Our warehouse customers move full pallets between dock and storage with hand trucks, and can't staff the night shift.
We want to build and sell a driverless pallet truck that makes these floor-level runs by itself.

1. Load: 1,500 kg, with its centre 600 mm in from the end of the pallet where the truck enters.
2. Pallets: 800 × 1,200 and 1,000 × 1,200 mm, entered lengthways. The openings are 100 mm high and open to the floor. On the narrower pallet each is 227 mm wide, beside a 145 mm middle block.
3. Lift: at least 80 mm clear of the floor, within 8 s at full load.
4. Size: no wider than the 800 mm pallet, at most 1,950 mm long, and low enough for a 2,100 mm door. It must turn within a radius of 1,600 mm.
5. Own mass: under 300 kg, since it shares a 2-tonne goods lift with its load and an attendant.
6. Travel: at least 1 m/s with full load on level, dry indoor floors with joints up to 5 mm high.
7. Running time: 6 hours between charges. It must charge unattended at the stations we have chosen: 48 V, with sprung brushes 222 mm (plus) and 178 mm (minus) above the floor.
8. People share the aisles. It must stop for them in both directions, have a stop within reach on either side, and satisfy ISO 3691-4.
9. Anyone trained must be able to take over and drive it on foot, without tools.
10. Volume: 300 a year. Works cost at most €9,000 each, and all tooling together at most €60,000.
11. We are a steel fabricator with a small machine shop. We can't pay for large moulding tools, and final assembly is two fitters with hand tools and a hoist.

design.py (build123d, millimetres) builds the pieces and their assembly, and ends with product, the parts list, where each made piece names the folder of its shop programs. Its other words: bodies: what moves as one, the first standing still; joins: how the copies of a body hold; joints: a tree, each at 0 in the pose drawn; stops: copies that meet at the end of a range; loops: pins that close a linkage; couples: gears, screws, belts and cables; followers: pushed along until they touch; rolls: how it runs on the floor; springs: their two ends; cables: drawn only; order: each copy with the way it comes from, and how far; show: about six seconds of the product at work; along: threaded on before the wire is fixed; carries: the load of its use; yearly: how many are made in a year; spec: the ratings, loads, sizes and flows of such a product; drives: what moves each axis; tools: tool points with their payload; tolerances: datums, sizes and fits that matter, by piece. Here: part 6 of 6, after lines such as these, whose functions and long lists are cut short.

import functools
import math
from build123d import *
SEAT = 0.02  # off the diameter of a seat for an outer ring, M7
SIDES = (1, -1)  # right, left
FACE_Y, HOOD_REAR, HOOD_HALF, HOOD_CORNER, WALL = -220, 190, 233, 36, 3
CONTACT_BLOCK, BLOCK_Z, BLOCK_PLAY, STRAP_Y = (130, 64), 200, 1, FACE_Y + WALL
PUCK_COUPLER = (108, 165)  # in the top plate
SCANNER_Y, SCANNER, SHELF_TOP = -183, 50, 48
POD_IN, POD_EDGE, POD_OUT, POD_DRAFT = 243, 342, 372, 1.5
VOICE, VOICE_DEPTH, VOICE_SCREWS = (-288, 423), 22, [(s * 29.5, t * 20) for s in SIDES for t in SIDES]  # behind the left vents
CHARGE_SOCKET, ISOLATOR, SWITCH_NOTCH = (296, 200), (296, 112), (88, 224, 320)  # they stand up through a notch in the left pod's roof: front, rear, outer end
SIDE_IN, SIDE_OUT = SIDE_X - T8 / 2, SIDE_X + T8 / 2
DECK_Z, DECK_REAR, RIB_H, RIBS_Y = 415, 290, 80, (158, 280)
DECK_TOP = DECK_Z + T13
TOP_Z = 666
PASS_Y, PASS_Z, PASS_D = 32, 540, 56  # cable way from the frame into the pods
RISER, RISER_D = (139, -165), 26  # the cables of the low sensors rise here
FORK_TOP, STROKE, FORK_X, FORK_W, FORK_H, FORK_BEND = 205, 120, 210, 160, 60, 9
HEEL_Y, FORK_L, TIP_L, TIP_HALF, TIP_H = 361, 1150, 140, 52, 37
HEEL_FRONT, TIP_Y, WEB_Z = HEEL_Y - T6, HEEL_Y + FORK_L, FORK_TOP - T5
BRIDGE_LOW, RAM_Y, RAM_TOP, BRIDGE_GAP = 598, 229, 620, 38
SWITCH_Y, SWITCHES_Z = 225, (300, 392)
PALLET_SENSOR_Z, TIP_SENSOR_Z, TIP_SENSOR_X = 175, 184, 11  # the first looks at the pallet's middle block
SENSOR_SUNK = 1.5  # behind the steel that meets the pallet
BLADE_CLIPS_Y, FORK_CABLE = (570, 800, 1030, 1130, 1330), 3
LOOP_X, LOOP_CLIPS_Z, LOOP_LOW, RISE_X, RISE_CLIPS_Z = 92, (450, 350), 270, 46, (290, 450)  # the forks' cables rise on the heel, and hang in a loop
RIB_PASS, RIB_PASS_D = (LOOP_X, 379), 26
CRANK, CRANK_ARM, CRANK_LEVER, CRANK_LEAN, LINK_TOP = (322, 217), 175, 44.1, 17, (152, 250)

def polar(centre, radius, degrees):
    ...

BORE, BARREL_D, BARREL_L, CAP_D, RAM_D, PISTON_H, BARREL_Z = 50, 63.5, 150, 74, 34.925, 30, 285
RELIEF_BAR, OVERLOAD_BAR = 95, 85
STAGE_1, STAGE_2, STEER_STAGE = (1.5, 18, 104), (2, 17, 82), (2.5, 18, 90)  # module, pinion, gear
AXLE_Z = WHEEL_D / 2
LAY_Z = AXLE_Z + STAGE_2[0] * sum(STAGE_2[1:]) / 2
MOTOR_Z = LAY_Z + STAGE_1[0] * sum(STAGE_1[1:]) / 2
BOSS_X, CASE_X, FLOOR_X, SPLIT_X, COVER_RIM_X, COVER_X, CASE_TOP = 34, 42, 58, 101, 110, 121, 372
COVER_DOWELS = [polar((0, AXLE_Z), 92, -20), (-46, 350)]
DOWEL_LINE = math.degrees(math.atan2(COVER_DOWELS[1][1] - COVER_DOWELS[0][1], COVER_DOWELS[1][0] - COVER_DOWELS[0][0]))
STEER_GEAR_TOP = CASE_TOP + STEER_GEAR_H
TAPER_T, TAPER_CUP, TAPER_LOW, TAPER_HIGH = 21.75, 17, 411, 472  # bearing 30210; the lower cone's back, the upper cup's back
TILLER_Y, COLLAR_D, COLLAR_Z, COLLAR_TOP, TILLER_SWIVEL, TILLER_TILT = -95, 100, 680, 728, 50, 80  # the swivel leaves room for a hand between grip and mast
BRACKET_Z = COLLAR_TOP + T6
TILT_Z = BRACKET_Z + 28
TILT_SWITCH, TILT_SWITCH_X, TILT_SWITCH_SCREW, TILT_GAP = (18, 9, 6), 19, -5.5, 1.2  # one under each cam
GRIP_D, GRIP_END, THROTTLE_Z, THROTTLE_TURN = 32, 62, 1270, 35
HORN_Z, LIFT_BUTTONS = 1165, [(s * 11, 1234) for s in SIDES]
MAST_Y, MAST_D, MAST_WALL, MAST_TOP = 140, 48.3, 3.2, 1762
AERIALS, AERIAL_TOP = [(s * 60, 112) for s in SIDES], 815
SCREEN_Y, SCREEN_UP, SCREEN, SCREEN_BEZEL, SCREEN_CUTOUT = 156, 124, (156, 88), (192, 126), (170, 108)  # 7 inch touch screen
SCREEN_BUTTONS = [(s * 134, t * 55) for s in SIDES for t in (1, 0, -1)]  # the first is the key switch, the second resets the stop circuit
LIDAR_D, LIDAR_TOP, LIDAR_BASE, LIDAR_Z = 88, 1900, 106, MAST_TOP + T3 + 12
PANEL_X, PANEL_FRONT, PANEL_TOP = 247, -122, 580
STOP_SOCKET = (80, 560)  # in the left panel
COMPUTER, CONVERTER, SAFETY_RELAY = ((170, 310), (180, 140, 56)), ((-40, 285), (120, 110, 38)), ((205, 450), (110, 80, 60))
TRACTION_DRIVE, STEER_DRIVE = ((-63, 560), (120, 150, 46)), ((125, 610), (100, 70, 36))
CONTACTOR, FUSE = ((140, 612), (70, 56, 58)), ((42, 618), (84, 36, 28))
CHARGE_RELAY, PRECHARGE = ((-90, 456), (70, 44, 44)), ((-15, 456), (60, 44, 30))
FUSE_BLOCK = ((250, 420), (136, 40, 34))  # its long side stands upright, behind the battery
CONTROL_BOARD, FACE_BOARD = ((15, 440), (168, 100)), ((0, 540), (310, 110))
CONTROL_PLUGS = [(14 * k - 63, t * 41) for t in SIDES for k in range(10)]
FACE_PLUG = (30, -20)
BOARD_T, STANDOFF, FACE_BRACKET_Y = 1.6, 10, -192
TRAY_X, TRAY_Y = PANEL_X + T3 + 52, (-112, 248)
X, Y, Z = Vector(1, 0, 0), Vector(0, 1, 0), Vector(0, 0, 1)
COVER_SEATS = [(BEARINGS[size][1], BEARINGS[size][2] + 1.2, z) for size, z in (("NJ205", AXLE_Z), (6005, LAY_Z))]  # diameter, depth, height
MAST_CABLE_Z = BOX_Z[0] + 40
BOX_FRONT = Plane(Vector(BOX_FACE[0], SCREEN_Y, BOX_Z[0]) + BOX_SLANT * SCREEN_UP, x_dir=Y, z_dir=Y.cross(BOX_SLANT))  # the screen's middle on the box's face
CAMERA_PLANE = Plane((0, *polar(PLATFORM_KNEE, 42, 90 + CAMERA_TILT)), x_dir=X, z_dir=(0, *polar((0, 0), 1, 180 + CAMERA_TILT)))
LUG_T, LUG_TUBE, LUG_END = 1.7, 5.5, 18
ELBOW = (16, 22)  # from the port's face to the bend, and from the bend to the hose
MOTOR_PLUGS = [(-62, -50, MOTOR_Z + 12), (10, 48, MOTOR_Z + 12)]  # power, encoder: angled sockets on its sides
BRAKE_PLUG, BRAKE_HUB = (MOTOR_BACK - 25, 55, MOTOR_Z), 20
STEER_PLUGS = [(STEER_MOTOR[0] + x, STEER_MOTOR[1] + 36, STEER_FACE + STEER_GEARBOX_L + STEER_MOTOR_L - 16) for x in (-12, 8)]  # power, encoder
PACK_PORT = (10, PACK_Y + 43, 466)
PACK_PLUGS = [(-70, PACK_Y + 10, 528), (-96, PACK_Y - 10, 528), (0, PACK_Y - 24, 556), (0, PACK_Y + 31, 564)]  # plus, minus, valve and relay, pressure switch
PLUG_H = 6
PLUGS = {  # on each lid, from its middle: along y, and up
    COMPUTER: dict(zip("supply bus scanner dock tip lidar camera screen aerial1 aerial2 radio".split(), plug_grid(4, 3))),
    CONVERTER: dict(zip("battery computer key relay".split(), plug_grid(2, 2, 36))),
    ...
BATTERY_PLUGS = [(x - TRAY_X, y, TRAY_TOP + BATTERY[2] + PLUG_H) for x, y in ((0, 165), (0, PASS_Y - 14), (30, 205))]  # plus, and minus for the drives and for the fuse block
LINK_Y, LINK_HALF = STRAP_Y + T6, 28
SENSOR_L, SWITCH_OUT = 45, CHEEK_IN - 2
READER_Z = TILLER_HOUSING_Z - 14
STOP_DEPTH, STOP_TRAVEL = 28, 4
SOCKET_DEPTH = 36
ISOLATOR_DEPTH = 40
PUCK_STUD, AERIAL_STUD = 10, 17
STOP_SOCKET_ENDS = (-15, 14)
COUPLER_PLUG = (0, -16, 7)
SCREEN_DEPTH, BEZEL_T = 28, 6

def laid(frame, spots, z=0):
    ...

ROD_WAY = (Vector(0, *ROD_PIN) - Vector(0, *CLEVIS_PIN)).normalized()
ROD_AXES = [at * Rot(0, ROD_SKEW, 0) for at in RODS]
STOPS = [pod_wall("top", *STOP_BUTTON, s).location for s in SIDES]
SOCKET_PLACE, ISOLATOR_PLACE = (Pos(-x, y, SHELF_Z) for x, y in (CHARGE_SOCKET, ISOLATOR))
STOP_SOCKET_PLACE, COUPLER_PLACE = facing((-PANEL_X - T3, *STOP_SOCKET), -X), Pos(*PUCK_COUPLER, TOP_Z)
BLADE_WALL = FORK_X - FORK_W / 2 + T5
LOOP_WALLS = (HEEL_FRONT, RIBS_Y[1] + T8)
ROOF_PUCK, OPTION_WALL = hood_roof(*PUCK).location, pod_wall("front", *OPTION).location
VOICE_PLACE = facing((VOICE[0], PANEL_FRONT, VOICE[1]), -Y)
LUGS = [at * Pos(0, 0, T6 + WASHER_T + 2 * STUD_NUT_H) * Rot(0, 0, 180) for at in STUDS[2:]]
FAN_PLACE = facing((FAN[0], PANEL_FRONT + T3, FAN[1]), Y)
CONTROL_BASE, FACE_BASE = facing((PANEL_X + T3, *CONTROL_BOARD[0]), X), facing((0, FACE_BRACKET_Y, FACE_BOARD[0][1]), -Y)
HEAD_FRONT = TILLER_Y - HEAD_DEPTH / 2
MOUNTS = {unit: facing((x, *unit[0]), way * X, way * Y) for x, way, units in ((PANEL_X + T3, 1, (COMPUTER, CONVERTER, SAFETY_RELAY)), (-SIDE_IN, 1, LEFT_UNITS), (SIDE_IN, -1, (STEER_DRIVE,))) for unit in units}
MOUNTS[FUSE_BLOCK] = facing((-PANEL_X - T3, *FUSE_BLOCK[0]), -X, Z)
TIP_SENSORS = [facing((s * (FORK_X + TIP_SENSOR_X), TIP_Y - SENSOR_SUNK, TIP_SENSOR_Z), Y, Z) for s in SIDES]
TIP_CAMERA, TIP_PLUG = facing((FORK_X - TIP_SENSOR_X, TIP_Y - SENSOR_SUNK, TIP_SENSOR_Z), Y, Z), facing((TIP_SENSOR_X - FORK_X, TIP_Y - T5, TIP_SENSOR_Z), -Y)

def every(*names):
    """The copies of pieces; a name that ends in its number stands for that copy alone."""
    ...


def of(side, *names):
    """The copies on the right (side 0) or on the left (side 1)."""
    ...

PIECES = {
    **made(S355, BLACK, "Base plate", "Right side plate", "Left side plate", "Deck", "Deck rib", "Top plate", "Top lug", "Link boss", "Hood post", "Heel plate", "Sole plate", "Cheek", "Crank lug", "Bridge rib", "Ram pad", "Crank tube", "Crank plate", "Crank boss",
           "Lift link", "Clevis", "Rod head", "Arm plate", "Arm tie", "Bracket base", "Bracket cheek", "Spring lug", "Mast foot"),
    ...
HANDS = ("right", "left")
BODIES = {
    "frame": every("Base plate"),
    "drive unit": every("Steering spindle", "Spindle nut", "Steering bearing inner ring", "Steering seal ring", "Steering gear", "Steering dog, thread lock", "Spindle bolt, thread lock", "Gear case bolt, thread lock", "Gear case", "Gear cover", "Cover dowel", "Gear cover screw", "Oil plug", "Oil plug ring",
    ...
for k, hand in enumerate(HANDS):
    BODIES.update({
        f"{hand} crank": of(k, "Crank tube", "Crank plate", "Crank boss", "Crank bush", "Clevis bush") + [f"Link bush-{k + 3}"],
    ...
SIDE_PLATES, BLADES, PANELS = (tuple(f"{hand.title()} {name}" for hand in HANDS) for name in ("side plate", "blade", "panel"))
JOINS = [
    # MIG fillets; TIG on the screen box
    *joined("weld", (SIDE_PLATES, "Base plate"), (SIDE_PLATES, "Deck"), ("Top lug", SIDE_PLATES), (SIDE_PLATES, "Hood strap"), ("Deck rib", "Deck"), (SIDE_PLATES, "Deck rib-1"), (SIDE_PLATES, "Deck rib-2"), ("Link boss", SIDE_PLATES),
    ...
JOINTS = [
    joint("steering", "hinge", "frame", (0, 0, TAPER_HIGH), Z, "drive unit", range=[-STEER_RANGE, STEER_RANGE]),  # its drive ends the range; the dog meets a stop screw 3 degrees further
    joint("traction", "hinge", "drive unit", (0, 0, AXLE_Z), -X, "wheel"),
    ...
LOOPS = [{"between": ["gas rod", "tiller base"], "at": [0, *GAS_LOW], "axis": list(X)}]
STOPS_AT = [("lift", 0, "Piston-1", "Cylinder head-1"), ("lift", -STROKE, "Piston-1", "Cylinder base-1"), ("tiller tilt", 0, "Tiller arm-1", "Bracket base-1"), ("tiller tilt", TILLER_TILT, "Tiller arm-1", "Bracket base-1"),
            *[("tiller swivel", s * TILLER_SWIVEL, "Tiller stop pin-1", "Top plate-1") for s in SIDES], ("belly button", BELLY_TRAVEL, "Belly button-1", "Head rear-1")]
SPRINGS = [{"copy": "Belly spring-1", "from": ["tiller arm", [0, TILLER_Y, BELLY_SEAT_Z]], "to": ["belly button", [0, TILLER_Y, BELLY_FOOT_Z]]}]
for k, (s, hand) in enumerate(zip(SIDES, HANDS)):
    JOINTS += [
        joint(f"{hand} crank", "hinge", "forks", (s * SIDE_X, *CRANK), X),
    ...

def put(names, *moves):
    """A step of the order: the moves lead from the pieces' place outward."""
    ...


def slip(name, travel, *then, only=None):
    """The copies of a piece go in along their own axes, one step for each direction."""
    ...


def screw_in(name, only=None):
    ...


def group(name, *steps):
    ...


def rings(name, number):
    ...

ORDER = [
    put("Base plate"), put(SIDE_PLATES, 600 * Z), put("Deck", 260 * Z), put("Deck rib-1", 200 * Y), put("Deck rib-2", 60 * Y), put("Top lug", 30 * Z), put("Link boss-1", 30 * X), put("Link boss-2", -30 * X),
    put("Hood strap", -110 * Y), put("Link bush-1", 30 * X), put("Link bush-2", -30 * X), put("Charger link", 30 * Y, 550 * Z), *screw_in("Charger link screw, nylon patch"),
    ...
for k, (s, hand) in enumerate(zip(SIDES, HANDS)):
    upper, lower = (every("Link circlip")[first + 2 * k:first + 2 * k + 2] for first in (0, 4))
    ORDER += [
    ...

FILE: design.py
ORDER += [
    group("fork frame", put("Heel plate"), put("Sole plate", -30 * Z), put("Cheek", -360 * Y), put("Crank lug", -200 * Y), put(BLADES, 80 * Z), put("Blade stiffener", -40 * Z), put("Bridge rib", 70 * Z), put("Ram pad", 50 * Z), put("Bridge cap", 90 * Z),
          *slip("Pivot doubler", 10, -60 * Z), put("Tip plate", 30 * Y), put("Tip skirt", -70 * Z), put("Entry lug", -80 * Z), *slip("Pivot bush", 15, -50 * Z), put("Entry roller", -50 * Z), put("Entry pin-1", 120 * X), put("Entry pin-2", -120 * X),
          *slip("Entry circlip", 8, -40 * Z), put("Tip plug", -10 * Y, -50 * Z), put("Fork tip sensor", 50 * Y), put(every("Fork sensor nut")[:2], -46 * Y), put("Fork tip camera", 50 * Y), put("Fork sensor nut-3", -46 * Y),
          *slip("Blade clip", 6, -50 * Z), put(every("Loop clip")[:3], -20 * Y), put("Pallet sensor", 50 * Y), put("Fork sensor nut-4", -46 * Y),
          put(every("Guide rail")[:2], -180 * Y), *screw_in("Rail bolt, thread lock", every("Rail bolt, thread lock")[:8])),
    {**put("@fork frame", 300 * Y), "aside": {copy: [0, 0, -40] for copy in every("Ram", "Piston", "Piston seal", "Wear strip", "Ball washer", "Ball seat")}},  # with the ram pushed in
    put(every("Guide rail")[2:], -450 * Z), *screw_in("Rail bolt, thread lock", every("Rail bolt, thread lock")[8:]),
    put("Ram washer", 40 * Z), *screw_in("Ram screw, thread lock"),
]
for k, (s, hand) in enumerate(zip(SIDES, HANDS)):
    ORDER += [
        put(of(k, "Crank shim")[:2], -70 * Y, -150 * Z), put(of(k, "Crank shaft"), s * 120 * X),
        *[put(of(k, name)[k - 2], s * 10 * X) for name in ("Crank shim", "Crank circlip")], *[put(of(k, name)[-1 - k], -s * 10 * X, -70 * Y, -150 * Z) for name in ("Crank shim", "Crank circlip")],
        group(f"{hand} clevis", put(of(k, "Clevis")), *slip("Clevis rod", 35, only=of(k, "Clevis rod")), *slip("Clevis rod nut", -45, only=of(k, "Clevis rod nut"))),
        group(f"{hand} rod", put(of(k, "Push rod")), put(of(k, "Rod head"), 20 * ROD_WAY), *slip("Rod bush", 30, only=of(k, "Rod bush")), *slip("Rod lock nut", -45, only=of(k, "Rod lock nut")),
              *slip("Turnbuckle", -35, only=of(k, "Turnbuckle")), put(f"@{hand} clevis", -35 * Plane(ROD_AXES[k]).z_dir)),
        group(f"{hand} roller", put(of(k, "Load roller", "Load roller tyre")), put(rings("Roller", 2 * k + 1), 20 * X), put(rings("Roller", 2 * k + 2), -20 * X)),
        group(f"{hand} arm", put(of(k, "Arm tie")), put(f"Arm plate-{2 * k + 1}", 20 * X), put(f"Arm plate-{2 * k + 2}", -20 * X), put(f"@{hand} roller", 80 * Y), put(of(k, "Roller spacer"), 60 * Y), put(of(k, "Roller axle"), 150 * X),
              *slip("Axle spring pin", 45, only=of(k, "Axle spring pin")), put(f"@{hand} rod", 50 * Z), put(of(k, "Rod pin"), 150 * X), *slip("Rod circlip", 8, only=of(k, "Rod circlip"))),
        put(f"@{hand} arm", 250 * Y, -210 * Z), put(of(k, "Pivot pin"), s * 170 * X), *slip("Pivot spring pin", 44, -60 * Z, only=of(k, "Pivot spring pin")),
        put(of(k, "Clevis washer"), -70 * Y, -100 * Z), put(of(k, "Clevis pin"), -s * 86 * X, -80 * Y, -100 * Z), *slip("Clevis circlip", 5, -80 * Y, -100 * Z, only=of(k, "Clevis circlip")),
        group(f"{hand} caster guide", put(of(k, "Caster guide")), put(f"Caster bush-{2 * k + 1}", 25 * Z)), put(f"@{hand} caster guide", 30 * Z),
        group(f"{hand} caster", put(of(k, "Caster crown")), put(of(k, "Caster leg"), -20 * Z), put(of(k, "Caster stem"), 20 * Z), put(of(k, "Caster wheel", "Caster tyre"), -70 * Z), put(of(k, "Caster axle"), 70 * X),
              *slip("Caster axle circlip", 8, only=of(k, "Caster axle circlip"))),
        put(f"@{hand} caster", -200 * Z), put(of(k, "Caster stem circlip"), 80 * Z), put(of(k, "Caster spring seat"), 80 * Z), put(of(k, "Caster spring"), 80 * Z),
        group(f"{hand} caster housing", put(of(k, "Caster housing")), put(f"Caster bush-{2 * k + 2}", 25 * Z)), put(f"@{hand} caster housing", 100 * Z), *screw_in("Caster screw, thread lock", of(k, "Caster screw, thread lock")),
    ]
ORDER += [
    group("tiller housing", put("Tiller housing"), put(rings("Tiller", 1), -25 * Z), put(rings("Tiller", 2), 25 * Z)),
    group("tiller spindle", put("Tiller spindle"), put("Tiller stop pin", 35 * Z)),
    group("top plate", put("Top plate"), put("Hood post", 30 * Z), put("@tiller housing", -30 * Z), *screw_in("Tiller housing screw, thread lock"), put("@tiller spindle", 110 * Z),
          put("Tiller circlip", -20 * Z), put(("Tiller encoder ring", "Tiller encoder reader"), -20 * Z), *screw_in("Reader screw, nylon patch"), put("Aerial", 30 * Z), *slip("Aerial nut", 15),
          put("Aerial coupler", 30 * Z), put("Aerial coupler nut", -15 * Z)),
    put("@top plate", 120 * Z), *screw_in("Top plate screw, thread lock"), put("Tiller collar", 20 * Z),
    group("tiller bracket", put("Bracket base"), put(("Bracket cheek", "Spring lug"), 30 * Z), *slip("Tilt bush", 10, 80 * Z), put("Tiller grommet", 90 * Z), put(("Gas spring", "Gas spring rod"), 90 * Z),
          put("Lower spring pin", 20.5 * X, -30 * Y), *slip("Lower spring circlip", 5, -30 * Y), put("Tilt switch", 90 * Z), *screw_in("Tilt switch screw, nylon patch")),
    put("@tiller bracket", 20 * Z), *screw_in("Collar screw"),
    group("tiller neck", put("Tiller neck"), put("Neck packer-1", 10 * X), put("Neck packer-2", -10 * X)),
    group("tiller arm", put("Tiller arm"), put("@tiller neck", 50 * Z), put(("Tilt cam", "Arm strip"), -50 * Y)), put("@tiller arm", 210 * Z), put("Tilt pin", 90 * X), *slip("Tilt circlip", 8),
    put("Spring spacer", -50 * Y), put("Upper spring pin", 80 * X), *slip("Upper spring circlip", 8), put("Arm cover", -20 * Y), *screw_in("Arm cover screw, thread lock"),
    group("throttle", put(("Throttle sensor", "Throttle sensor hub", "Belly switch plunger")), put("Throttle shaft", 100 * X), put("Hub pin", 45 * Z), put("Grip tube-1", 40 * X), put("Grip tube-2", -40 * X),
          put("Throttle-1", 60 * X), put("Throttle-2", -60 * X), put("Throttle pin", -40 * Z)),
    group("head front", put("Head front"), put(("Horn button", "Lift button"), -35 * Y), put(("Horn button nut", "Lift button nut"), 35 * Y)),
    group("head", put("Head rear"), put("@throttle", -60 * Y), put("@head front", -40 * Y), *screw_in("Head screw"), put("Belly spring", 70 * Z), put("Belly button", 50 * Z), put("Belly pin", 50 * X)),
    put("@head", 80 * Z), *slip("Head washer", 10), *screw_in("Head bolt"), put("Head nut", 25 * Y),
    group("screen box", put("Screen box"), *slip("Lid nut", 5)),
    group("mast", put("Mast foot"), put("Mast pipe", 20 * Z), put("@screen box", 360 * Z), put("Box end-1", -20 * Y), put("Box end-2", 20 * Y), put("Platform", 20 * Z),
          *slip("Pillar nut", 5), put("Mast grommet", 12 * Y), put("Platform grommet", 80 * Z),
          put(("Screen", "Screen glass"), 40 * BOX_FRONT.z_dir), *screw_in("Screen screw"), put(("Key switch", "Screen button"), 40 * BOX_FRONT.z_dir), put(("Key switch nut", "Screen button nut"), -35 * BOX_FRONT.z_dir),
          put("Box lid", -20 * X), *screw_in("Lid screw, thread lock"), put("Depth camera", 20 * CAMERA_PLANE.z_dir), *screw_in("Camera screw, thread lock"), put(("Lidar spacer", "Cover pillar"), 80 * Z), put(("Navigation lidar", "Lidar window"), 70 * Z),
          *screw_in("Lidar screw"), put("Platform cover", 150 * Z), *screw_in("Platform screw, thread lock")),
    put("@mast", 30 * Z), *screw_in("Mast bolt, thread lock"),
    group("left panel", put("Left panel"), *slip("Pod nut", 5, only=of(1, "Pod nut")), *slip("Fuse block nut", 5), put("Fuse block", -20 * X), *screw_in("Unit screw, thread lock", every("Unit screw, thread lock")[-4:]),
          put("Voice module", -20 * Y), *screw_in("Voice module screw, nylon patch"), put("Stop lead socket", -20 * X), put("Stop lead socket nut", 20 * X),
          put(("Charge socket", "Isolator"), 45 * Z), put(("Charge socket nut", "Isolator nut"), -42 * Z)),
    group("right panel", put("Right panel"), *slip("Panel nut", 5), *slip("Pod nut", 5, only=of(0, "Pod nut")), put(("Computer", "Converter", "Safety relay"), 20 * X), *screw_in("Unit screw, thread lock", every("Unit screw, thread lock")[:-4]), put(every("Board standoff")[:4], 15 * X), put("Control board", 20 * X),
          *screw_in("Board screw", every("Board screw")[:4]), put(("Fan", "Fan rotor"), 4 * Y, 100 * X), *screw_in("Fan screw, nylon patch")),
    put("@right panel", 110 * Z, 200 * X), put("@left panel", 110 * Z, -200 * X), *screw_in("Panel bolt, thread lock"), put("Panel tie", -330 * Y), *screw_in("Tie screw"), *slip("Frame grommet", 10, only=every("Frame grommet")[2:]),
    group("face board", put("Face bracket"), put(every("Board standoff")[4:], -15 * Y), put("Face board", -20 * Y), *screw_in("Board screw", every("Board screw")[4:])), put("@face board", -110 * Y), *screw_in("Face bracket screw, thread lock"),
    group("bumper", put("Bumper band"), put("Scanner shelf", -20 * Z), put("Bumper top", 20 * Z), put("Bumper grommet", 15 * Z), put("Docking sensor", 40 * Y, 50 * Z), put("Safety scanner", 50 * Z), *screw_in("Scanner screw"), put("Bumper spacer", 20 * Z)),
    put("@bumper", -130 * Z), *screw_in("Bumper bolt"),
    group("tray", put("Battery tray"), *slip("Tray nut", 5)), put("@tray", 40 * Z, -130 * X), *screw_in("Tray screw, thread lock"), put("Battery", -130 * X), *screw_in("Battery screw, thread lock"),
    *[group(f"{pole} contact", put(f"Charge contact-{k + 1}"), put(every("Contact stud")[k::2], 10 * Y)) for k, pole in enumerate(("plus", "minus"))],
    group("contact block", put("Contact block"), put("@plus contact", -40 * Y), put("@minus contact", -40 * Y), put(every("Contact washer")[:4], 30 * Y), put(every("Contact nut")[:4], 30 * Y), put(every("Contact nut")[4:], 30 * Y)),
    put("@contact block", -40 * Y), *screw_in("Contact block screw, nylon patch"), put("Contact lug", 15 * Y), put(every("Contact washer")[4:], 15 * Y), put("Lug nut", 15 * Y),
    group("hood", put("Hood"), put("Face panel", -20 * Y), put("Eye diffuser", -20 * Y), *screw_in("Face screw"), *slip("Face nut", 12),
          put("Radio puck", 20 * Plane(ROOF_PUCK).z_dir), put("Radio puck nut", -15 * Plane(ROOF_PUCK).z_dir)),
    put("@hood", -450 * Y), *slip("Hood washer", 10), *screw_in("Hood screw, nylon patch"),
]
for k, (s, hand) in enumerate(zip(SIDES, HANDS)):
    up = Plane(STOPS[k]).z_dir
    more = [*screw_in("Option screw"), *slip("Option nut", 12)] if s > 0 else []
    ORDER += [group(f"{hand} pod", put(f"{hand.title()} pod"), put(of(k, "Stop guard"), 20 * up), put(of(k, "Emergency stop", "Emergency stop head"), 70 * up), put(of(k, "Emergency stop nut"), -35 * up), *more),
              put(f"@{hand} pod", s * 140 * X), *screw_in("Pod screw, nylon patch", of(k, "Pod screw, nylon patch"))]


def cable(d, colour, *route):
    """Straight runs with round bends; a corner's fourth number is its radius. A body's name holds for the corners that follow it."""
    body, corners, points = "frame", [], []
    for item in route:
        body, corners = (item, corners) if isinstance(item, str) else (body, corners + [(body, Vector(tuple(item)[:3]), (*item, 3.3 * d)[3])])
    ways = [(b[1] - a[1]).normalized() for a, b in zip(corners, corners[1:])]
    for (body, at, radius), before, after in zip(corners, ways[:1] + ways, ways + ways[-1:]):
        lead = radius * math.tan(math.radians(before.get_angle(after)) / 2)
        points += [(body, at - before * lead, before), (body, at + after * lead, after)] if lead > 0.01 else [(body, at, before)]
    return {"d": d, "finish": f"{colour} rubber", "through": [[body, [round(v, 2) for v in at], [round(v, 4) for v in way]] for body, at, way in points]}


def plug(unit, name):
    return (MOUNTS[unit] * Pos(*PLUGS[unit][name], unit[1][2] + PLUG_H)).position


BOARD_PLUGS = dict(zip("supply computer drives tiller angle tilt1 tilt2 brake pack charge fan voice face link top bottom pallet load pilot safety".split(), [at.position for at in laid(CONTROL_BASE, CONTROL_PLUGS, STANDOFF + BOARD_T)]))
LANES = sorted(((PASS_Y + 7 * i, PASS_Z + 7 * j) for i in range(-3, 4) for j in range(-3, 4) if math.hypot(i, j) < 3.2), key=lambda lane: -lane[1])  # side by side through the right cable way
LANES.append((PASS_Y + 3.5, PASS_Z + 17.5))


def at_x(x, point):
    return x, *tuple(point)[1:]


def jumper(a, x, b):
    """From one socket out to the plane at x, and back into the other."""
    return a, at_x(x, a), at_x(x, b), b


def to_pod(lane, x, socket):
    """From a place in the frame along a lane, and to a socket in the right pod."""
    return jumper(Vector(x, *LANES[lane]), 334 + lane % 4 * 5, socket)


def from_lid(start, x, lane, socket):
    return start, at_x(x, start), *to_pod(lane, x, socket)


def from_above(start, z, lane, socket):
    """Straight up or down to the height z, then across to the lane."""
    x, y, _ = start
    return start, (x, y, z or LANES[lane][1]), *to_pod(lane, x, socket)


def from_the_riser(x, lane, socket):
    return (x, RISER[1], 470), *to_pod(lane, x, socket)


def from_the_forks(place, lane, socket):
    """Up the heel and over, down into a hanging loop that takes up the stroke, and through rib and deck."""
    step, (heel, rib) = place * (FORK_CABLE + 0.3), (y - s * (FORK_CABLE / 2 + 0.1) for s, y in zip(SIDES, LOOP_WALLS))
    up, x, top, over = RISE_X + step, LOOP_X - step, LOOP_CLIPS_Z[0] + 36 - step, (LOOP_X - RISE_X) / 2 - step - 1
    hanging = [(x, y, LOOP_LOW, (heel - rib) / 2 - 1) for y in (heel, rib)]
    return ((up, heel, RISE_CLIPS_Z[0] - 20), (up, heel, top, over), (x, heel, top, over), (x, heel, LOOP_CLIPS_Z[0] - 12), "frame", *hanging,
            (x, rib, RIB_PASS[1]), (x, 180, RIB_PASS[1]), (x, 180, LANES[lane][1]), *to_pod(lane, x, socket))


def from_a_tip(sensor, place, high):
    """Round the entry roller, along the blade's inner flange at that height above the sensor, and over the crank's lug."""
    start = (sensor * Pos(0, 0, -SENSOR_L)).position
    side, z = math.copysign(1, start.X), start.Z + high
    x, over = side * (BLADE_WALL + FORK_CABLE / 2 + 0.1), CRANK[1] + 37 - high
    return start, (start.X, 1442, start.Z), (side * 165, 1432, z), (x, 1355, z), (x, 347 + 2 * high, z), (x, 347 + 2 * high, over), (RISE_X + place * (FORK_CABLE + 0.3), HEEL_FRONT - 1.6, over)


def down_the_mast(button, x, z, lane, socket):
    """From a switch in the screen box."""
    return (*[on_the_box(*SCREEN_BUTTONS[button], -w) for w in (30, 48)], (x, SCREEN_Y + 70, MAST_CABLE_Z), *from_above((x, MAST_Y + 8, MAST_CABLE_Z), z, lane, socket))


def up_the_spindle(x, y):
    """From under the steering gear; above this the cable is free to twist."""
    return (x, y, CASE_TOP - 17), (x, y, STEER_GEAR_TOP), "frame"


def from_the_motor(start, x, y, top, socket):
    """It rises through the spindle into a slack arch under the top plate, and falls to the drive."""
    return "drive unit", start, (*start[:2], CASE_TOP - 17), *up_the_spindle(x, y), (x, y, top), (-70, socket.Y, top), at_x(-70, socket), socket


def from_a_contact(lug, x, socket):
    start = (lug * Pos(LUG_END, 0, LUG_TUBE / 2)).position
    return start, at_x(x, start), (x, start.Y, socket.Z), at_x(x, socket), socket


def from_the_fuse_block(name, x, z):
    """Out of its socket, and up behind the battery."""
    start = plug(FUSE_BLOCK, name)
    return start, at_x(x, start), (x, start.Y, z)


def on_the_box(u, v, w):
    return BOX_FRONT.from_local_coords((u, v, w))


CAMERA_PLUG = CAMERA_PLANE.from_local_coords((66, 0, 0))
ISOLATOR_STUDS = [(ISOLATOR_PLACE * Pos(0, s * 9, 3.5 - ISOLATOR_DEPTH)).position for s in SIDES]  # battery, load
SOCKET_BACK, STOP_BACKS = (SOCKET_PLACE * Pos(0, 0, -SOCKET_DEPTH)).position, [(at * Pos(0, 0, 2 - STOP_DEPTH)).position for at in STOPS]
STOP_SOCKET_BACK, STOP_SOCKET_MOUTH = ((STOP_SOCKET_PLACE * Pos(0, 0, z)).position for z in STOP_SOCKET_ENDS)
HOSE_BEND, HOSE_X = 90, 8 - SIDE_IN  # EN 853
# 48 V, 100 A: battery, isolator, main fuse, contactor; then the traction drive (75 A peak) with the steering drive (18 A) behind it, and the power pack (35 A); all on 10 mm2.
# The precharge relay lies across the contactor, and fills the drives' capacitors through 47 ohm before it closes.
# The isolator also feeds the fuse block, so nothing but the battery's own lead is live when it is off.
# 48 V, 30 A: two 40 A fuses in the block, one for the charge socket, and one for the two contacts on the face through the charge relay, which keeps them dead away from the charger.
# 48 V, 10 A: the block's third fuse feeds the converter ahead of the contactor, so that computer and sensors stay on after a stop. The key switch turns the converter, and with it the truck, on and off.
# 24 V, 10 A: the converter feeds the computer and the safety relay, and through the relay the control board.
# Traction motor and its encoder: traction drive, through the spindle. Steering motor and its encoder: steering drive. Both drives are on the control board's CAN.
# Control board: brake (1 A, through the spindle), lowering valve and pump relay, charge relay, fan, voice module, face board, charger link, both lift switches, pallet sensor, tiller encoder,
# the pressure switch (no driving with an overload), the charge socket's pilot (no driving while it is plugged in), the throttle sensor with the belly switch and the head's buttons, and the two tilt switches,
# each on its own input: both must see their cams to drive by hand, so the tiller brakes in its first 15 and last 12 degrees, and with a missed cam or a broken lead.
# On the control board, plugs of one series and pin count have one pin-out, so a lead that fits another socket does no harm there.
# Computer: lidar, depth camera, tip camera, docking sensor, scanner data, screen with four buttons, and three aerials.
# Safety relay, on two channels: a stop button takes the torque off both drives, and drops the contactor and the control board's output supply, so that the brake closes; this holds until the reset button is pressed,
# and the contactor's mirror contact must have closed. The scanner only takes the torque off and closes the brake, and the truck goes on by itself 2 s after the field is clear.
# With the key at manual the scanner is muted, and the truck moves only while the throttle is held.
# The safety relay also reads the traction encoder and a sensor in each fork tip. Forks first it allows 0.3 m/s, from which the laden truck stops in 0.1 m; more speed, or either sensor, stops it as the scanner does.
# Only three leads hang on covers: those of the stop buttons and of the puck. Each has a slack loop, and a plug that a hand reaches when its cover is part way off.
# Leads with several cores, and the hydraulic hose, are each drawn as one cable
CABLES = [
    cable(7, "red", BATTERY_PLUGS[0], (*BATTERY_PLUGS[0][:2], ISOLATOR_STUDS[0].Z), ISOLATOR_STUDS[0] + 3 * Y),
    cable(7, "red", ISOLATOR_STUDS[1] - 3 * Y, (-ISOLATOR[0], PASS_Y + 14, PASS_Z - 12), (-100, PASS_Y + 14, PASS_Z - 12), at_x(-100, plug(FUSE, "battery")), plug(FUSE, "battery")),
    cable(6, "red", *from_the_fuse_block("plus", -328, ISOLATOR_STUDS[1].Z), at_x(-328, ISOLATOR_STUDS[1]), ISOLATOR_STUDS[1] - 3 * X),
    cable(6, "black", *from_the_fuse_block("minus", -312, 533), (*BATTERY_PLUGS[2][:2], 533), BATTERY_PLUGS[2]),
    cable(7, "black", BATTERY_PLUGS[1], (-TRAY_X, PASS_Y - 14, PASS_Z), (-84, PASS_Y - 14, PASS_Z), at_x(-84, plug(TRACTION_DRIVE, "minus")), plug(TRACTION_DRIVE, "minus")),
    cable(7, "red", *jumper(plug(FUSE, "contactor"), -77, plug(CONTACTOR, "fuse"))),
    cable(7, "red", *jumper(plug(CONTACTOR, "drive"), -69, plug(TRACTION_DRIVE, "plus"))),
    cable(7, "red", plug(CONTACTOR, "pump"), at_x(PACK_PLUGS[0][0], plug(CONTACTOR, "pump")), PACK_PLUGS[0]),
    cable(7, "black", plug(TRACTION_DRIVE, "pump"), at_x(-76, plug(TRACTION_DRIVE, "pump")), (-76, 40, 566), (*PACK_PLUGS[1][:2], 566), PACK_PLUGS[1]),
    cable(7, "orange", *jumper(plug(TRACTION_DRIVE, "steering"), 40, plug(STEER_DRIVE, "supply"))),
    cable(4, "violet", *jumper(plug(TRACTION_DRIVE, "bus"), -50, plug(STEER_DRIVE, "traction"))),
    cable(10, "orange", *from_the_motor(MOTOR_PLUGS[0], 0, -6, 632, plug(TRACTION_DRIVE, "motor"))),
    cable(5, "green", *from_the_motor(MOTOR_PLUGS[1], 7, 6, 645, plug(TRACTION_DRIVE, "encoder"))),
    cable(4, "black", "drive unit", BRAKE_PLUG, (BRAKE_PLUG[0], 72, MOTOR_Z), (-50, 72, CASE_TOP - 17), (-7, 40, CASE_TOP - 17), *up_the_spindle(-7, 6), (-7, 6, LANES[14][1]), *to_pod(14, 60, BOARD_PLUGS["brake"])),
    *[cable(d, colour, start, (start[0], 40, start[2]), at_x(start[0], plug(STEER_DRIVE, name)), plug(STEER_DRIVE, name)) for d, colour, name, start in zip((6, 5), ("orange", "green"), ("motor", "encoder"), STEER_PLUGS)],
    cable(6, "black", *from_the_fuse_block("converter", -344, LANES[18][1]), (-344, *LANES[18]), *to_pod(18, 0, plug(CONVERTER, "battery"))),
    cable(5, "black", *jumper(plug(CONVERTER, "computer"), 330, plug(COMPUTER, "supply"))),
    cable(5, "black", *jumper(plug(CONVERTER, "relay"), 335, plug(SAFETY_RELAY, "supply"))),
    cable(5, "black", *jumper(plug(SAFETY_RELAY, "board"), 335, BOARD_PLUGS["supply"])),
    cable(4, "violet", *jumper(plug(COMPUTER, "bus"), 327, BOARD_PLUGS["computer"])),
    cable(4, "violet", *from_lid(plug(STEER_DRIVE, "bus"), 104, 0, BOARD_PLUGS["drives"])),
    cable(4, "yellow", *from_lid(plug(CONTACTOR, "coil"), -42, 1, plug(SAFETY_RELAY, "contactor"))),
    cable(3, "yellow", *from_lid(plug(PRECHARGE, "coil"), -104, 23, plug(SAFETY_RELAY, "precharge"))),
    cable(4, "red", plug(PRECHARGE, "contactor"), at_x(-110, plug(PRECHARGE, "contactor")), (-110, 64, 470), (-60, 64, 560), at_x(-60, plug(CONTACTOR, "precharge")), plug(CONTACTOR, "precharge")),
    cable(4, "yellow", *from_lid(plug(TRACTION_DRIVE, "stop"), -58, 24, plug(SAFETY_RELAY, "traction"))),
    cable(4, "green", *from_lid(plug(TRACTION_DRIVE, "speed"), -64, 36, plug(SAFETY_RELAY, "speed"))),
    cable(4, "yellow", *from_lid(plug(STEER_DRIVE, "stop"), 98, 28, plug(SAFETY_RELAY, "steering"))),
    cable(4, "violet", *jumper(plug(SAFETY_RELAY, "bus"), 330, BOARD_PLUGS["safety"])),
    cable(3, "black", *from_lid(plug(CHARGE_RELAY, "coil"), -98, 35, BOARD_PLUGS["charge"])),
    cable(5, "red", *from_a_contact(LUGS[0], -84, plug(CHARGE_RELAY, "plus"))),
    cable(5, "black", *from_a_contact(LUGS[1], -92, plug(CHARGE_RELAY, "minus"))),
    cable(7, "orange", *from_the_fuse_block("dock", -336, PASS_Z - 14), *jumper(Vector(-336, PASS_Y, PASS_Z - 14), -90, plug(CHARGE_RELAY, "battery"))),
    cable(3, "black", SOCKET_BACK + 7 * X, SOCKET_BACK + (7, 0, -14), (-266, 150, 530), (-266, *LANES[29]), *to_pod(29, 0, BOARD_PLUGS["pilot"])),
    cable(4, "yellow", STOP_BACKS[0], STOP_BACKS[0] - 22 * Z, (310, -95, 548), (326, -95, 505), (326, 120, 505), *jumper(plug(SAFETY_RELAY, "stop1"), 332, plug(SAFETY_RELAY, "stop1"))[2:]),
    cable(4, "yellow", STOP_BACKS[1], STOP_BACKS[1] - 20 * Z, (-316, -100, 550), (-350, -100, STOP_SOCKET[1]), (-350, *STOP_SOCKET), STOP_SOCKET_MOUTH),
    cable(4, "yellow", STOP_SOCKET_BACK, (-218, *STOP_SOCKET), (-204, *LANES[5]), *to_pod(5, 0, plug(SAFETY_RELAY, "stop2"))),
    *[cable(4, colour, (SCANNER / 2, y, 70), (x, y, 70), (x, RISER[1], 70), *from_the_riser(x, lane, socket))
      for colour, x, y, lane, socket in (("yellow", RISER[0] + 7, -200, 30, plug(SAFETY_RELAY, "scanner")), ("green", RISER[0], -194, 31, plug(COMPUTER, "scanner")))],
    cable(3, "black", (17, -212.5, 60), (RISER[0] - 7, -212.5, 60), (RISER[0] - 7, RISER[1], 60), *from_the_riser(RISER[0] - 7, 32, plug(COMPUTER, "dock"))),
    cable(4, "black", (LINK_HALF, LINK_Y + 12, BLOCK_Z), (126, LINK_Y + 12, BLOCK_Z), (126, RISER[1], 260), *from_the_riser(126, 33, BOARD_PLUGS["link"])),
    cable(4, "black", (FACE_BASE * Pos(*FACE_PLUG, STANDOFF)).position, (FACE_PLUG[0], -40, FACE_BOARD[0][1] + FACE_PLUG[1]), *to_pod(34, FACE_PLUG[0], BOARD_PLUGS["face"])),
    cable(5, "black", PACK_PLUGS[2], (0, 70, PACK_PLUGS[2][2]), *to_pod(6, 0, BOARD_PLUGS["pack"])),
    cable(3, "black", PACK_PLUGS[3], (*PACK_PLUGS[3][:2], 586), (30, 120, 586), *to_pod(37, 30, BOARD_PLUGS["load"])),
    *[cable(4, "black", (SWITCH_OUT - SENSOR_L, SWITCH_Y, z), (x, SWITCH_Y, z), (x, 180, z), *from_above((x, 180, 500), 0, lane, BOARD_PLUGS[name]))
      for x, z, lane, name in zip((104, 110), SWITCHES_Z, (15, 16), ("top", "bottom"))],
    *[cable(FORK_CABLE, colour, "forks", *from_a_tip(sensor, place, high), *from_the_forks(place, lane, socket))
      for colour, sensor, place, high, lane, socket in (("green", TIP_CAMERA, 1.5, 1.65, 7, plug(COMPUTER, "tip")), ("yellow", TIP_SENSORS[0], 0.5, -1.65, 27, plug(SAFETY_RELAY, "tip1")),
                                                        ("yellow", TIP_SENSORS[1], -1.5, 1.65, 8, plug(SAFETY_RELAY, "tip2")))],
    cable(FORK_CABLE, "black", "forks", (0, HEEL_Y - SENSOR_SUNK - SENSOR_L, PALLET_SENSOR_Z), (0, 296, PALLET_SENSOR_Z), (RISE_X, 296, 245), (RISE_X - 1.65, 340, 250), *from_the_forks(-0.5, 9, BOARD_PLUGS["pallet"])),
    cable(5, "violet", "tiller arm", (0, TILLER_Y + 4, THROTTLE_Z - 17), (0, TILLER_Y + 4, 1236), (0, TILLER_Y + 15, 1200), (0, TILLER_Y + 15, 1135), (10, TILLER_Y + 10, 1108), (10, TILLER_Y + 10, 1050), (3, TILLER_Y + 14, 945),
          (3, TILLER_Y + 14, TILT_Z + 2), "tiller base", (3, TILLER_Y, BRACKET_Z + 8), (3, TILLER_Y, COLLAR_Z), "frame", (3, TILLER_Y, 562), *to_pod(10, 70, BOARD_PLUGS["tiller"])),

    *[cable(2, "black", "tiller base", (s * (TILT_SWITCH_X - TILT_SWITCH[0] / 2), TILLER_Y + y, BRACKET_Z + 4.5), (x, TILLER_Y + y, BRACKET_Z + 4.5), (x, TILLER_Y + y, COLLAR_Z), "frame", (x, TILLER_Y + y, z), *to_pod(lane, over, BOARD_PLUGS[name]))
      for s, x, y, z, lane, over, name in ((1, -1, -3.6, 548, 22, 56, "tilt1"), (-1, -2.5, 1.5, 554, 11, 62, "tilt2"))],
    cable(4, "black", (-34, TILLER_Y, READER_Z), (-34, TILLER_Y, 545), *to_pod(17, -34, BOARD_PLUGS["angle"])),
    cable(2, "black", "tiller arm", (-5, HEAD_FRONT + 30, HORN_Z), (-5, TILLER_Y + 10, HORN_Z), (-5, TILLER_Y + 10, 1225), (-5, TILLER_Y + 7, 1240), (-5, TILLER_Y + 7, THROTTLE_Z - 17)),
    *[cable(2, "black", "tiller arm", (0.7 * x, HEAD_FRONT + 18, z), (0.7 * x, TILLER_Y - 2, z), (0.7 * x, TILLER_Y - 2, THROTTLE_Z - 17)) for x, z in LIFT_BUTTONS],
    cable(5, "green", *from_above((-7, MAST_Y, LIDAR_Z), 610, 2, plug(COMPUTER, "lidar"))),
    cable(4, "black", CAMERA_PLUG, CAMERA_PLUG - 20 * CAMERA_PLANE.z_dir, (62, 116, MAST_TOP + 9), *from_above((7, MAST_Y - 4, MAST_TOP + 9), 616, 3, plug(COMPUTER, "camera"))),
    cable(5, "black", on_the_box(60, -53.5, -14), (50, SCREEN_Y + 60, MAST_CABLE_Z), (0, SCREEN_Y + 60, MAST_CABLE_Z), *from_above((0, MAST_Y + 4, MAST_CABLE_Z), 604, 4, plug(COMPUTER, "screen"))),
    *[cable(2, "black", on_the_box(u, v, -30), on_the_box(u, v, -44), on_the_box(0.55 * u, 0.6 * v, -44), on_the_box(0.55 * u, 0.6 * v, -SCREEN_DEPTH)) for u, v in SCREEN_BUTTONS[2:]],
    cable(3, "red", *down_the_mast(0, 5, 622, 20, plug(CONVERTER, "key"))),
    cable(3, "yellow", *down_the_mast(0, 1.5, 634, 26, plug(SAFETY_RELAY, "mode"))),
    cable(3, "yellow", *down_the_mast(1, -5, 628, 21, plug(SAFETY_RELAY, "reset"))),
    cable(7, "orange", *from_the_fuse_block("socket", -320, 531), (SOCKET_BACK.X, SOCKET_BACK.Y, 531), SOCKET_BACK),
    *[cable(3, "black", *from_above((*spot, TOP_Z - AERIAL_STUD), 596, lane, plug(COMPUTER, name))) for spot, lane, name in zip(AERIALS, (12, 13), ("aerial1", "aerial2"))],
    cable(3, "black", (ROOF_PUCK * Pos(0, 0, -PUCK_STUD)).position, (ROOF_PUCK * Pos(0, 0, -80)).position, (PUCK_COUPLER[0], 50, 602), (PUCK_COUPLER[0], 50, TOP_Z + COUPLER_PLUG[2]), (COUPLER_PLACE * Pos(COUPLER_PLUG)).position),
    cable(3, "black", *from_above((*PUCK_COUPLER, TOP_Z - AERIAL_STUD), 572, 19, plug(COMPUTER, "radio"))),
    *[cable(1.6, colour, *jumper((FAN_PLACE * Pos(30, 0, 12)).position + s * Y, 338, BOARD_PLUGS["fan"] + s * Y)) for colour, s in zip(("red", "black"), SIDES)],
    cable(3, "black", (VOICE_PLACE * Pos(8, 25, 11)).position, (VOICE[0] + 8, PANEL_FRONT - 11, LANES[25][1]), (VOICE[0] + 8, *LANES[25]), *to_pod(25, 0, BOARD_PLUGS["voice"])),
    cable(12, "black", (-ELBOW[1], RAM_Y, BARREL_Z - 13 - ELBOW[0]), (HOSE_X, RAM_Y, BARREL_Z - 13 - ELBOW[0], HOSE_BEND), (HOSE_X, PACK_PORT[1] + ELBOW[0], PACK_PORT[2], HOSE_BEND),
          Vector(PACK_PORT) + (-ELBOW[1], ELBOW[0], 0)),  # hydraulic hose DN5, 400 bar
]

PAYLOAD, LOAD_CENTRE = 1500, 600
product = {
    "name": "Autonomous pallet jack forklift",
    "yearly": 300,
    "pieces": PIECES,
    "bodies": BODIES,
    "joins": JOINS,
    "joints": JOINTS,
    "loops": LOOPS,
    "stops": [{"joint": name, "at": at, "between": [a, b]} for name, at, a, b in STOPS_AT],
    "couples": [
        {"follows": "steering pinion", "drive": "steering", "ratio": -STEER_STAGE[2] / STEER_STAGE[1], "between": ["Steering pinion-1", "Steering gear-1"]},
        {"follows": "lay shaft", "drive": "traction", "ratio": -STAGE_2[2] / STAGE_2[1], "between": ["Lay shaft-1", "Axle gear-1"]},
        {"follows": "rotor", "drive": "lay shaft", "ratio": -STAGE_1[2] / STAGE_1[1], "between": ["Motor pinion-1", "Lay gear-1"]},
    ],
    "followers": [{"joint": "belly switch", "between": ["Belly switch plunger-1", "Belly pin-1"], "toward": -1}],
    "springs": SPRINGS,
    "rolls": {"along": [0, 1, 0], "driven_by": "traction",
              "wheels": [["traction", "Drive tyre-1"], *[[f"{hand} {name}", f"{tyre}-{k + 1}"] for k, hand in enumerate(HANDS) for name, tyre in (("roller", "Load roller tyre"), ("caster wheel", "Caster tyre"))]]},
    "drives": [
        {"joint": "traction", "by": ["Traction motor-1", "Traction motor rotor-1"], "rated": 75, "peak": 200, "speed": 620, "brake": True},
        {"joint": "steering", "by": ["Steering motor-1", "Steering motor shaft-1"], "rated": 105, "peak": 210, "speed": 90},
        {"joint": "lift", "by": ["Barrel-1", "Piston-1"], "rated": 17500, "peak": 18600, "speed": 22, "brake": True},  # the power pack drives it, and its check valve holds the load
    ],
    "tools": [{"on": "Right blade-1", "at": [FORK_X, HEEL_Y + LOAD_CENTRE, FORK_TOP], "payload_kg": PAYLOAD / 2}, {"on": "Left blade-1", "at": [-FORK_X, HEEL_Y + LOAD_CENTRE, FORK_TOP], "payload_kg": PAYLOAD / 2}],
    "carries": [{"on": every(*BLADES), "newtons": round(9.81 * PAYLOAD)}],
    "cables": CABLES,
    "order": ORDER,
    "show": [
        {"light": True, "seconds": 0.3},
        {"move": {"lift": -STROKE}, "seconds": 1},
        {"move": {"traction": 300}, "seconds": 1.2},
        {"move": {"lift": 0}, "seconds": 1},
        {"move": {"traction": 0}, "seconds": 1.2},
        {"move": {"tiller tilt": 50, "tiller swivel": 25, "steering": 45}, "seconds": 1},  # the wheel turns 1.8 times as far as the tiller
        {"move": {"tiller tilt": 0, "tiller swivel": 0, "steering": 0}, "seconds": 0.8},
    ],
    "spec": {"grams": 260000, "size": [2 * POD_OUT, TIP_Y - FACE_Y, LIDAR_TOP], "volts": 48, "watts": 260, "run_hours": 6,
             "flows": [{"of": "oil", "bar": RELIEF_BAR, "in": [2 - ELBOW[1], RAM_Y, BARREL_Z - 13 - ELBOW[0]], "out": [0, RAM_Y, BARREL_Z + STROKE / 2], "bore": 5}],
             "loads": [{"in": "Barrel-1", "bar": RELIEF_BAR}]},
    "tolerances": {
        **{name: {"general": "ISO 2768-mK", "datums": [[SPLIT_X, 0, CASE_TOP - 4], *[[SPLIT_X + way * 4, *polar(dowel, 3, DOWEL_LINE + 90)] for dowel in COVER_DOWELS]],
                  "features": [{"at": [x, 0, z + d / 2], "size": size, "position": 0.03, "ra": 1.6} for d, x, z, size in seats]}
           for name, way, seats in (("Gear case", -1, ((62 - SEAT, FLOOR_X - 7, AXLE_Z, "JS7"), (47, FLOOR_X - 6, LAY_Z, "H7"))), ("Gear cover", 1, [(d, SPLIT_X + 7, z, "H7") for d, _, z in COVER_SEATS]))},
        "Steering housing": {"general": "ISO 2768-mK", "datums": [[65, 0, DECK_TOP], [55, 0, DECK_Z + 5]],
                             "features": [{"at": [45 - 0.75 * SEAT, 0, z], "size": "JS6", "position": 0.03, "ra": 1.6} for z in (DECK_Z + 8, TAPER_HIGH + 8)]},
        "Steering spindle": {"general": "ISO 2768-mK", "datums": [[45, 0, STEER_GEAR_TOP]], "features": [{"at": [25 + s * SEAT / 2, 0, z + 10], "size": "js6", "ra": 0.8} for s, z in zip(SIDES, (TAPER_LOW, TAPER_HIGH))]},
    },
}
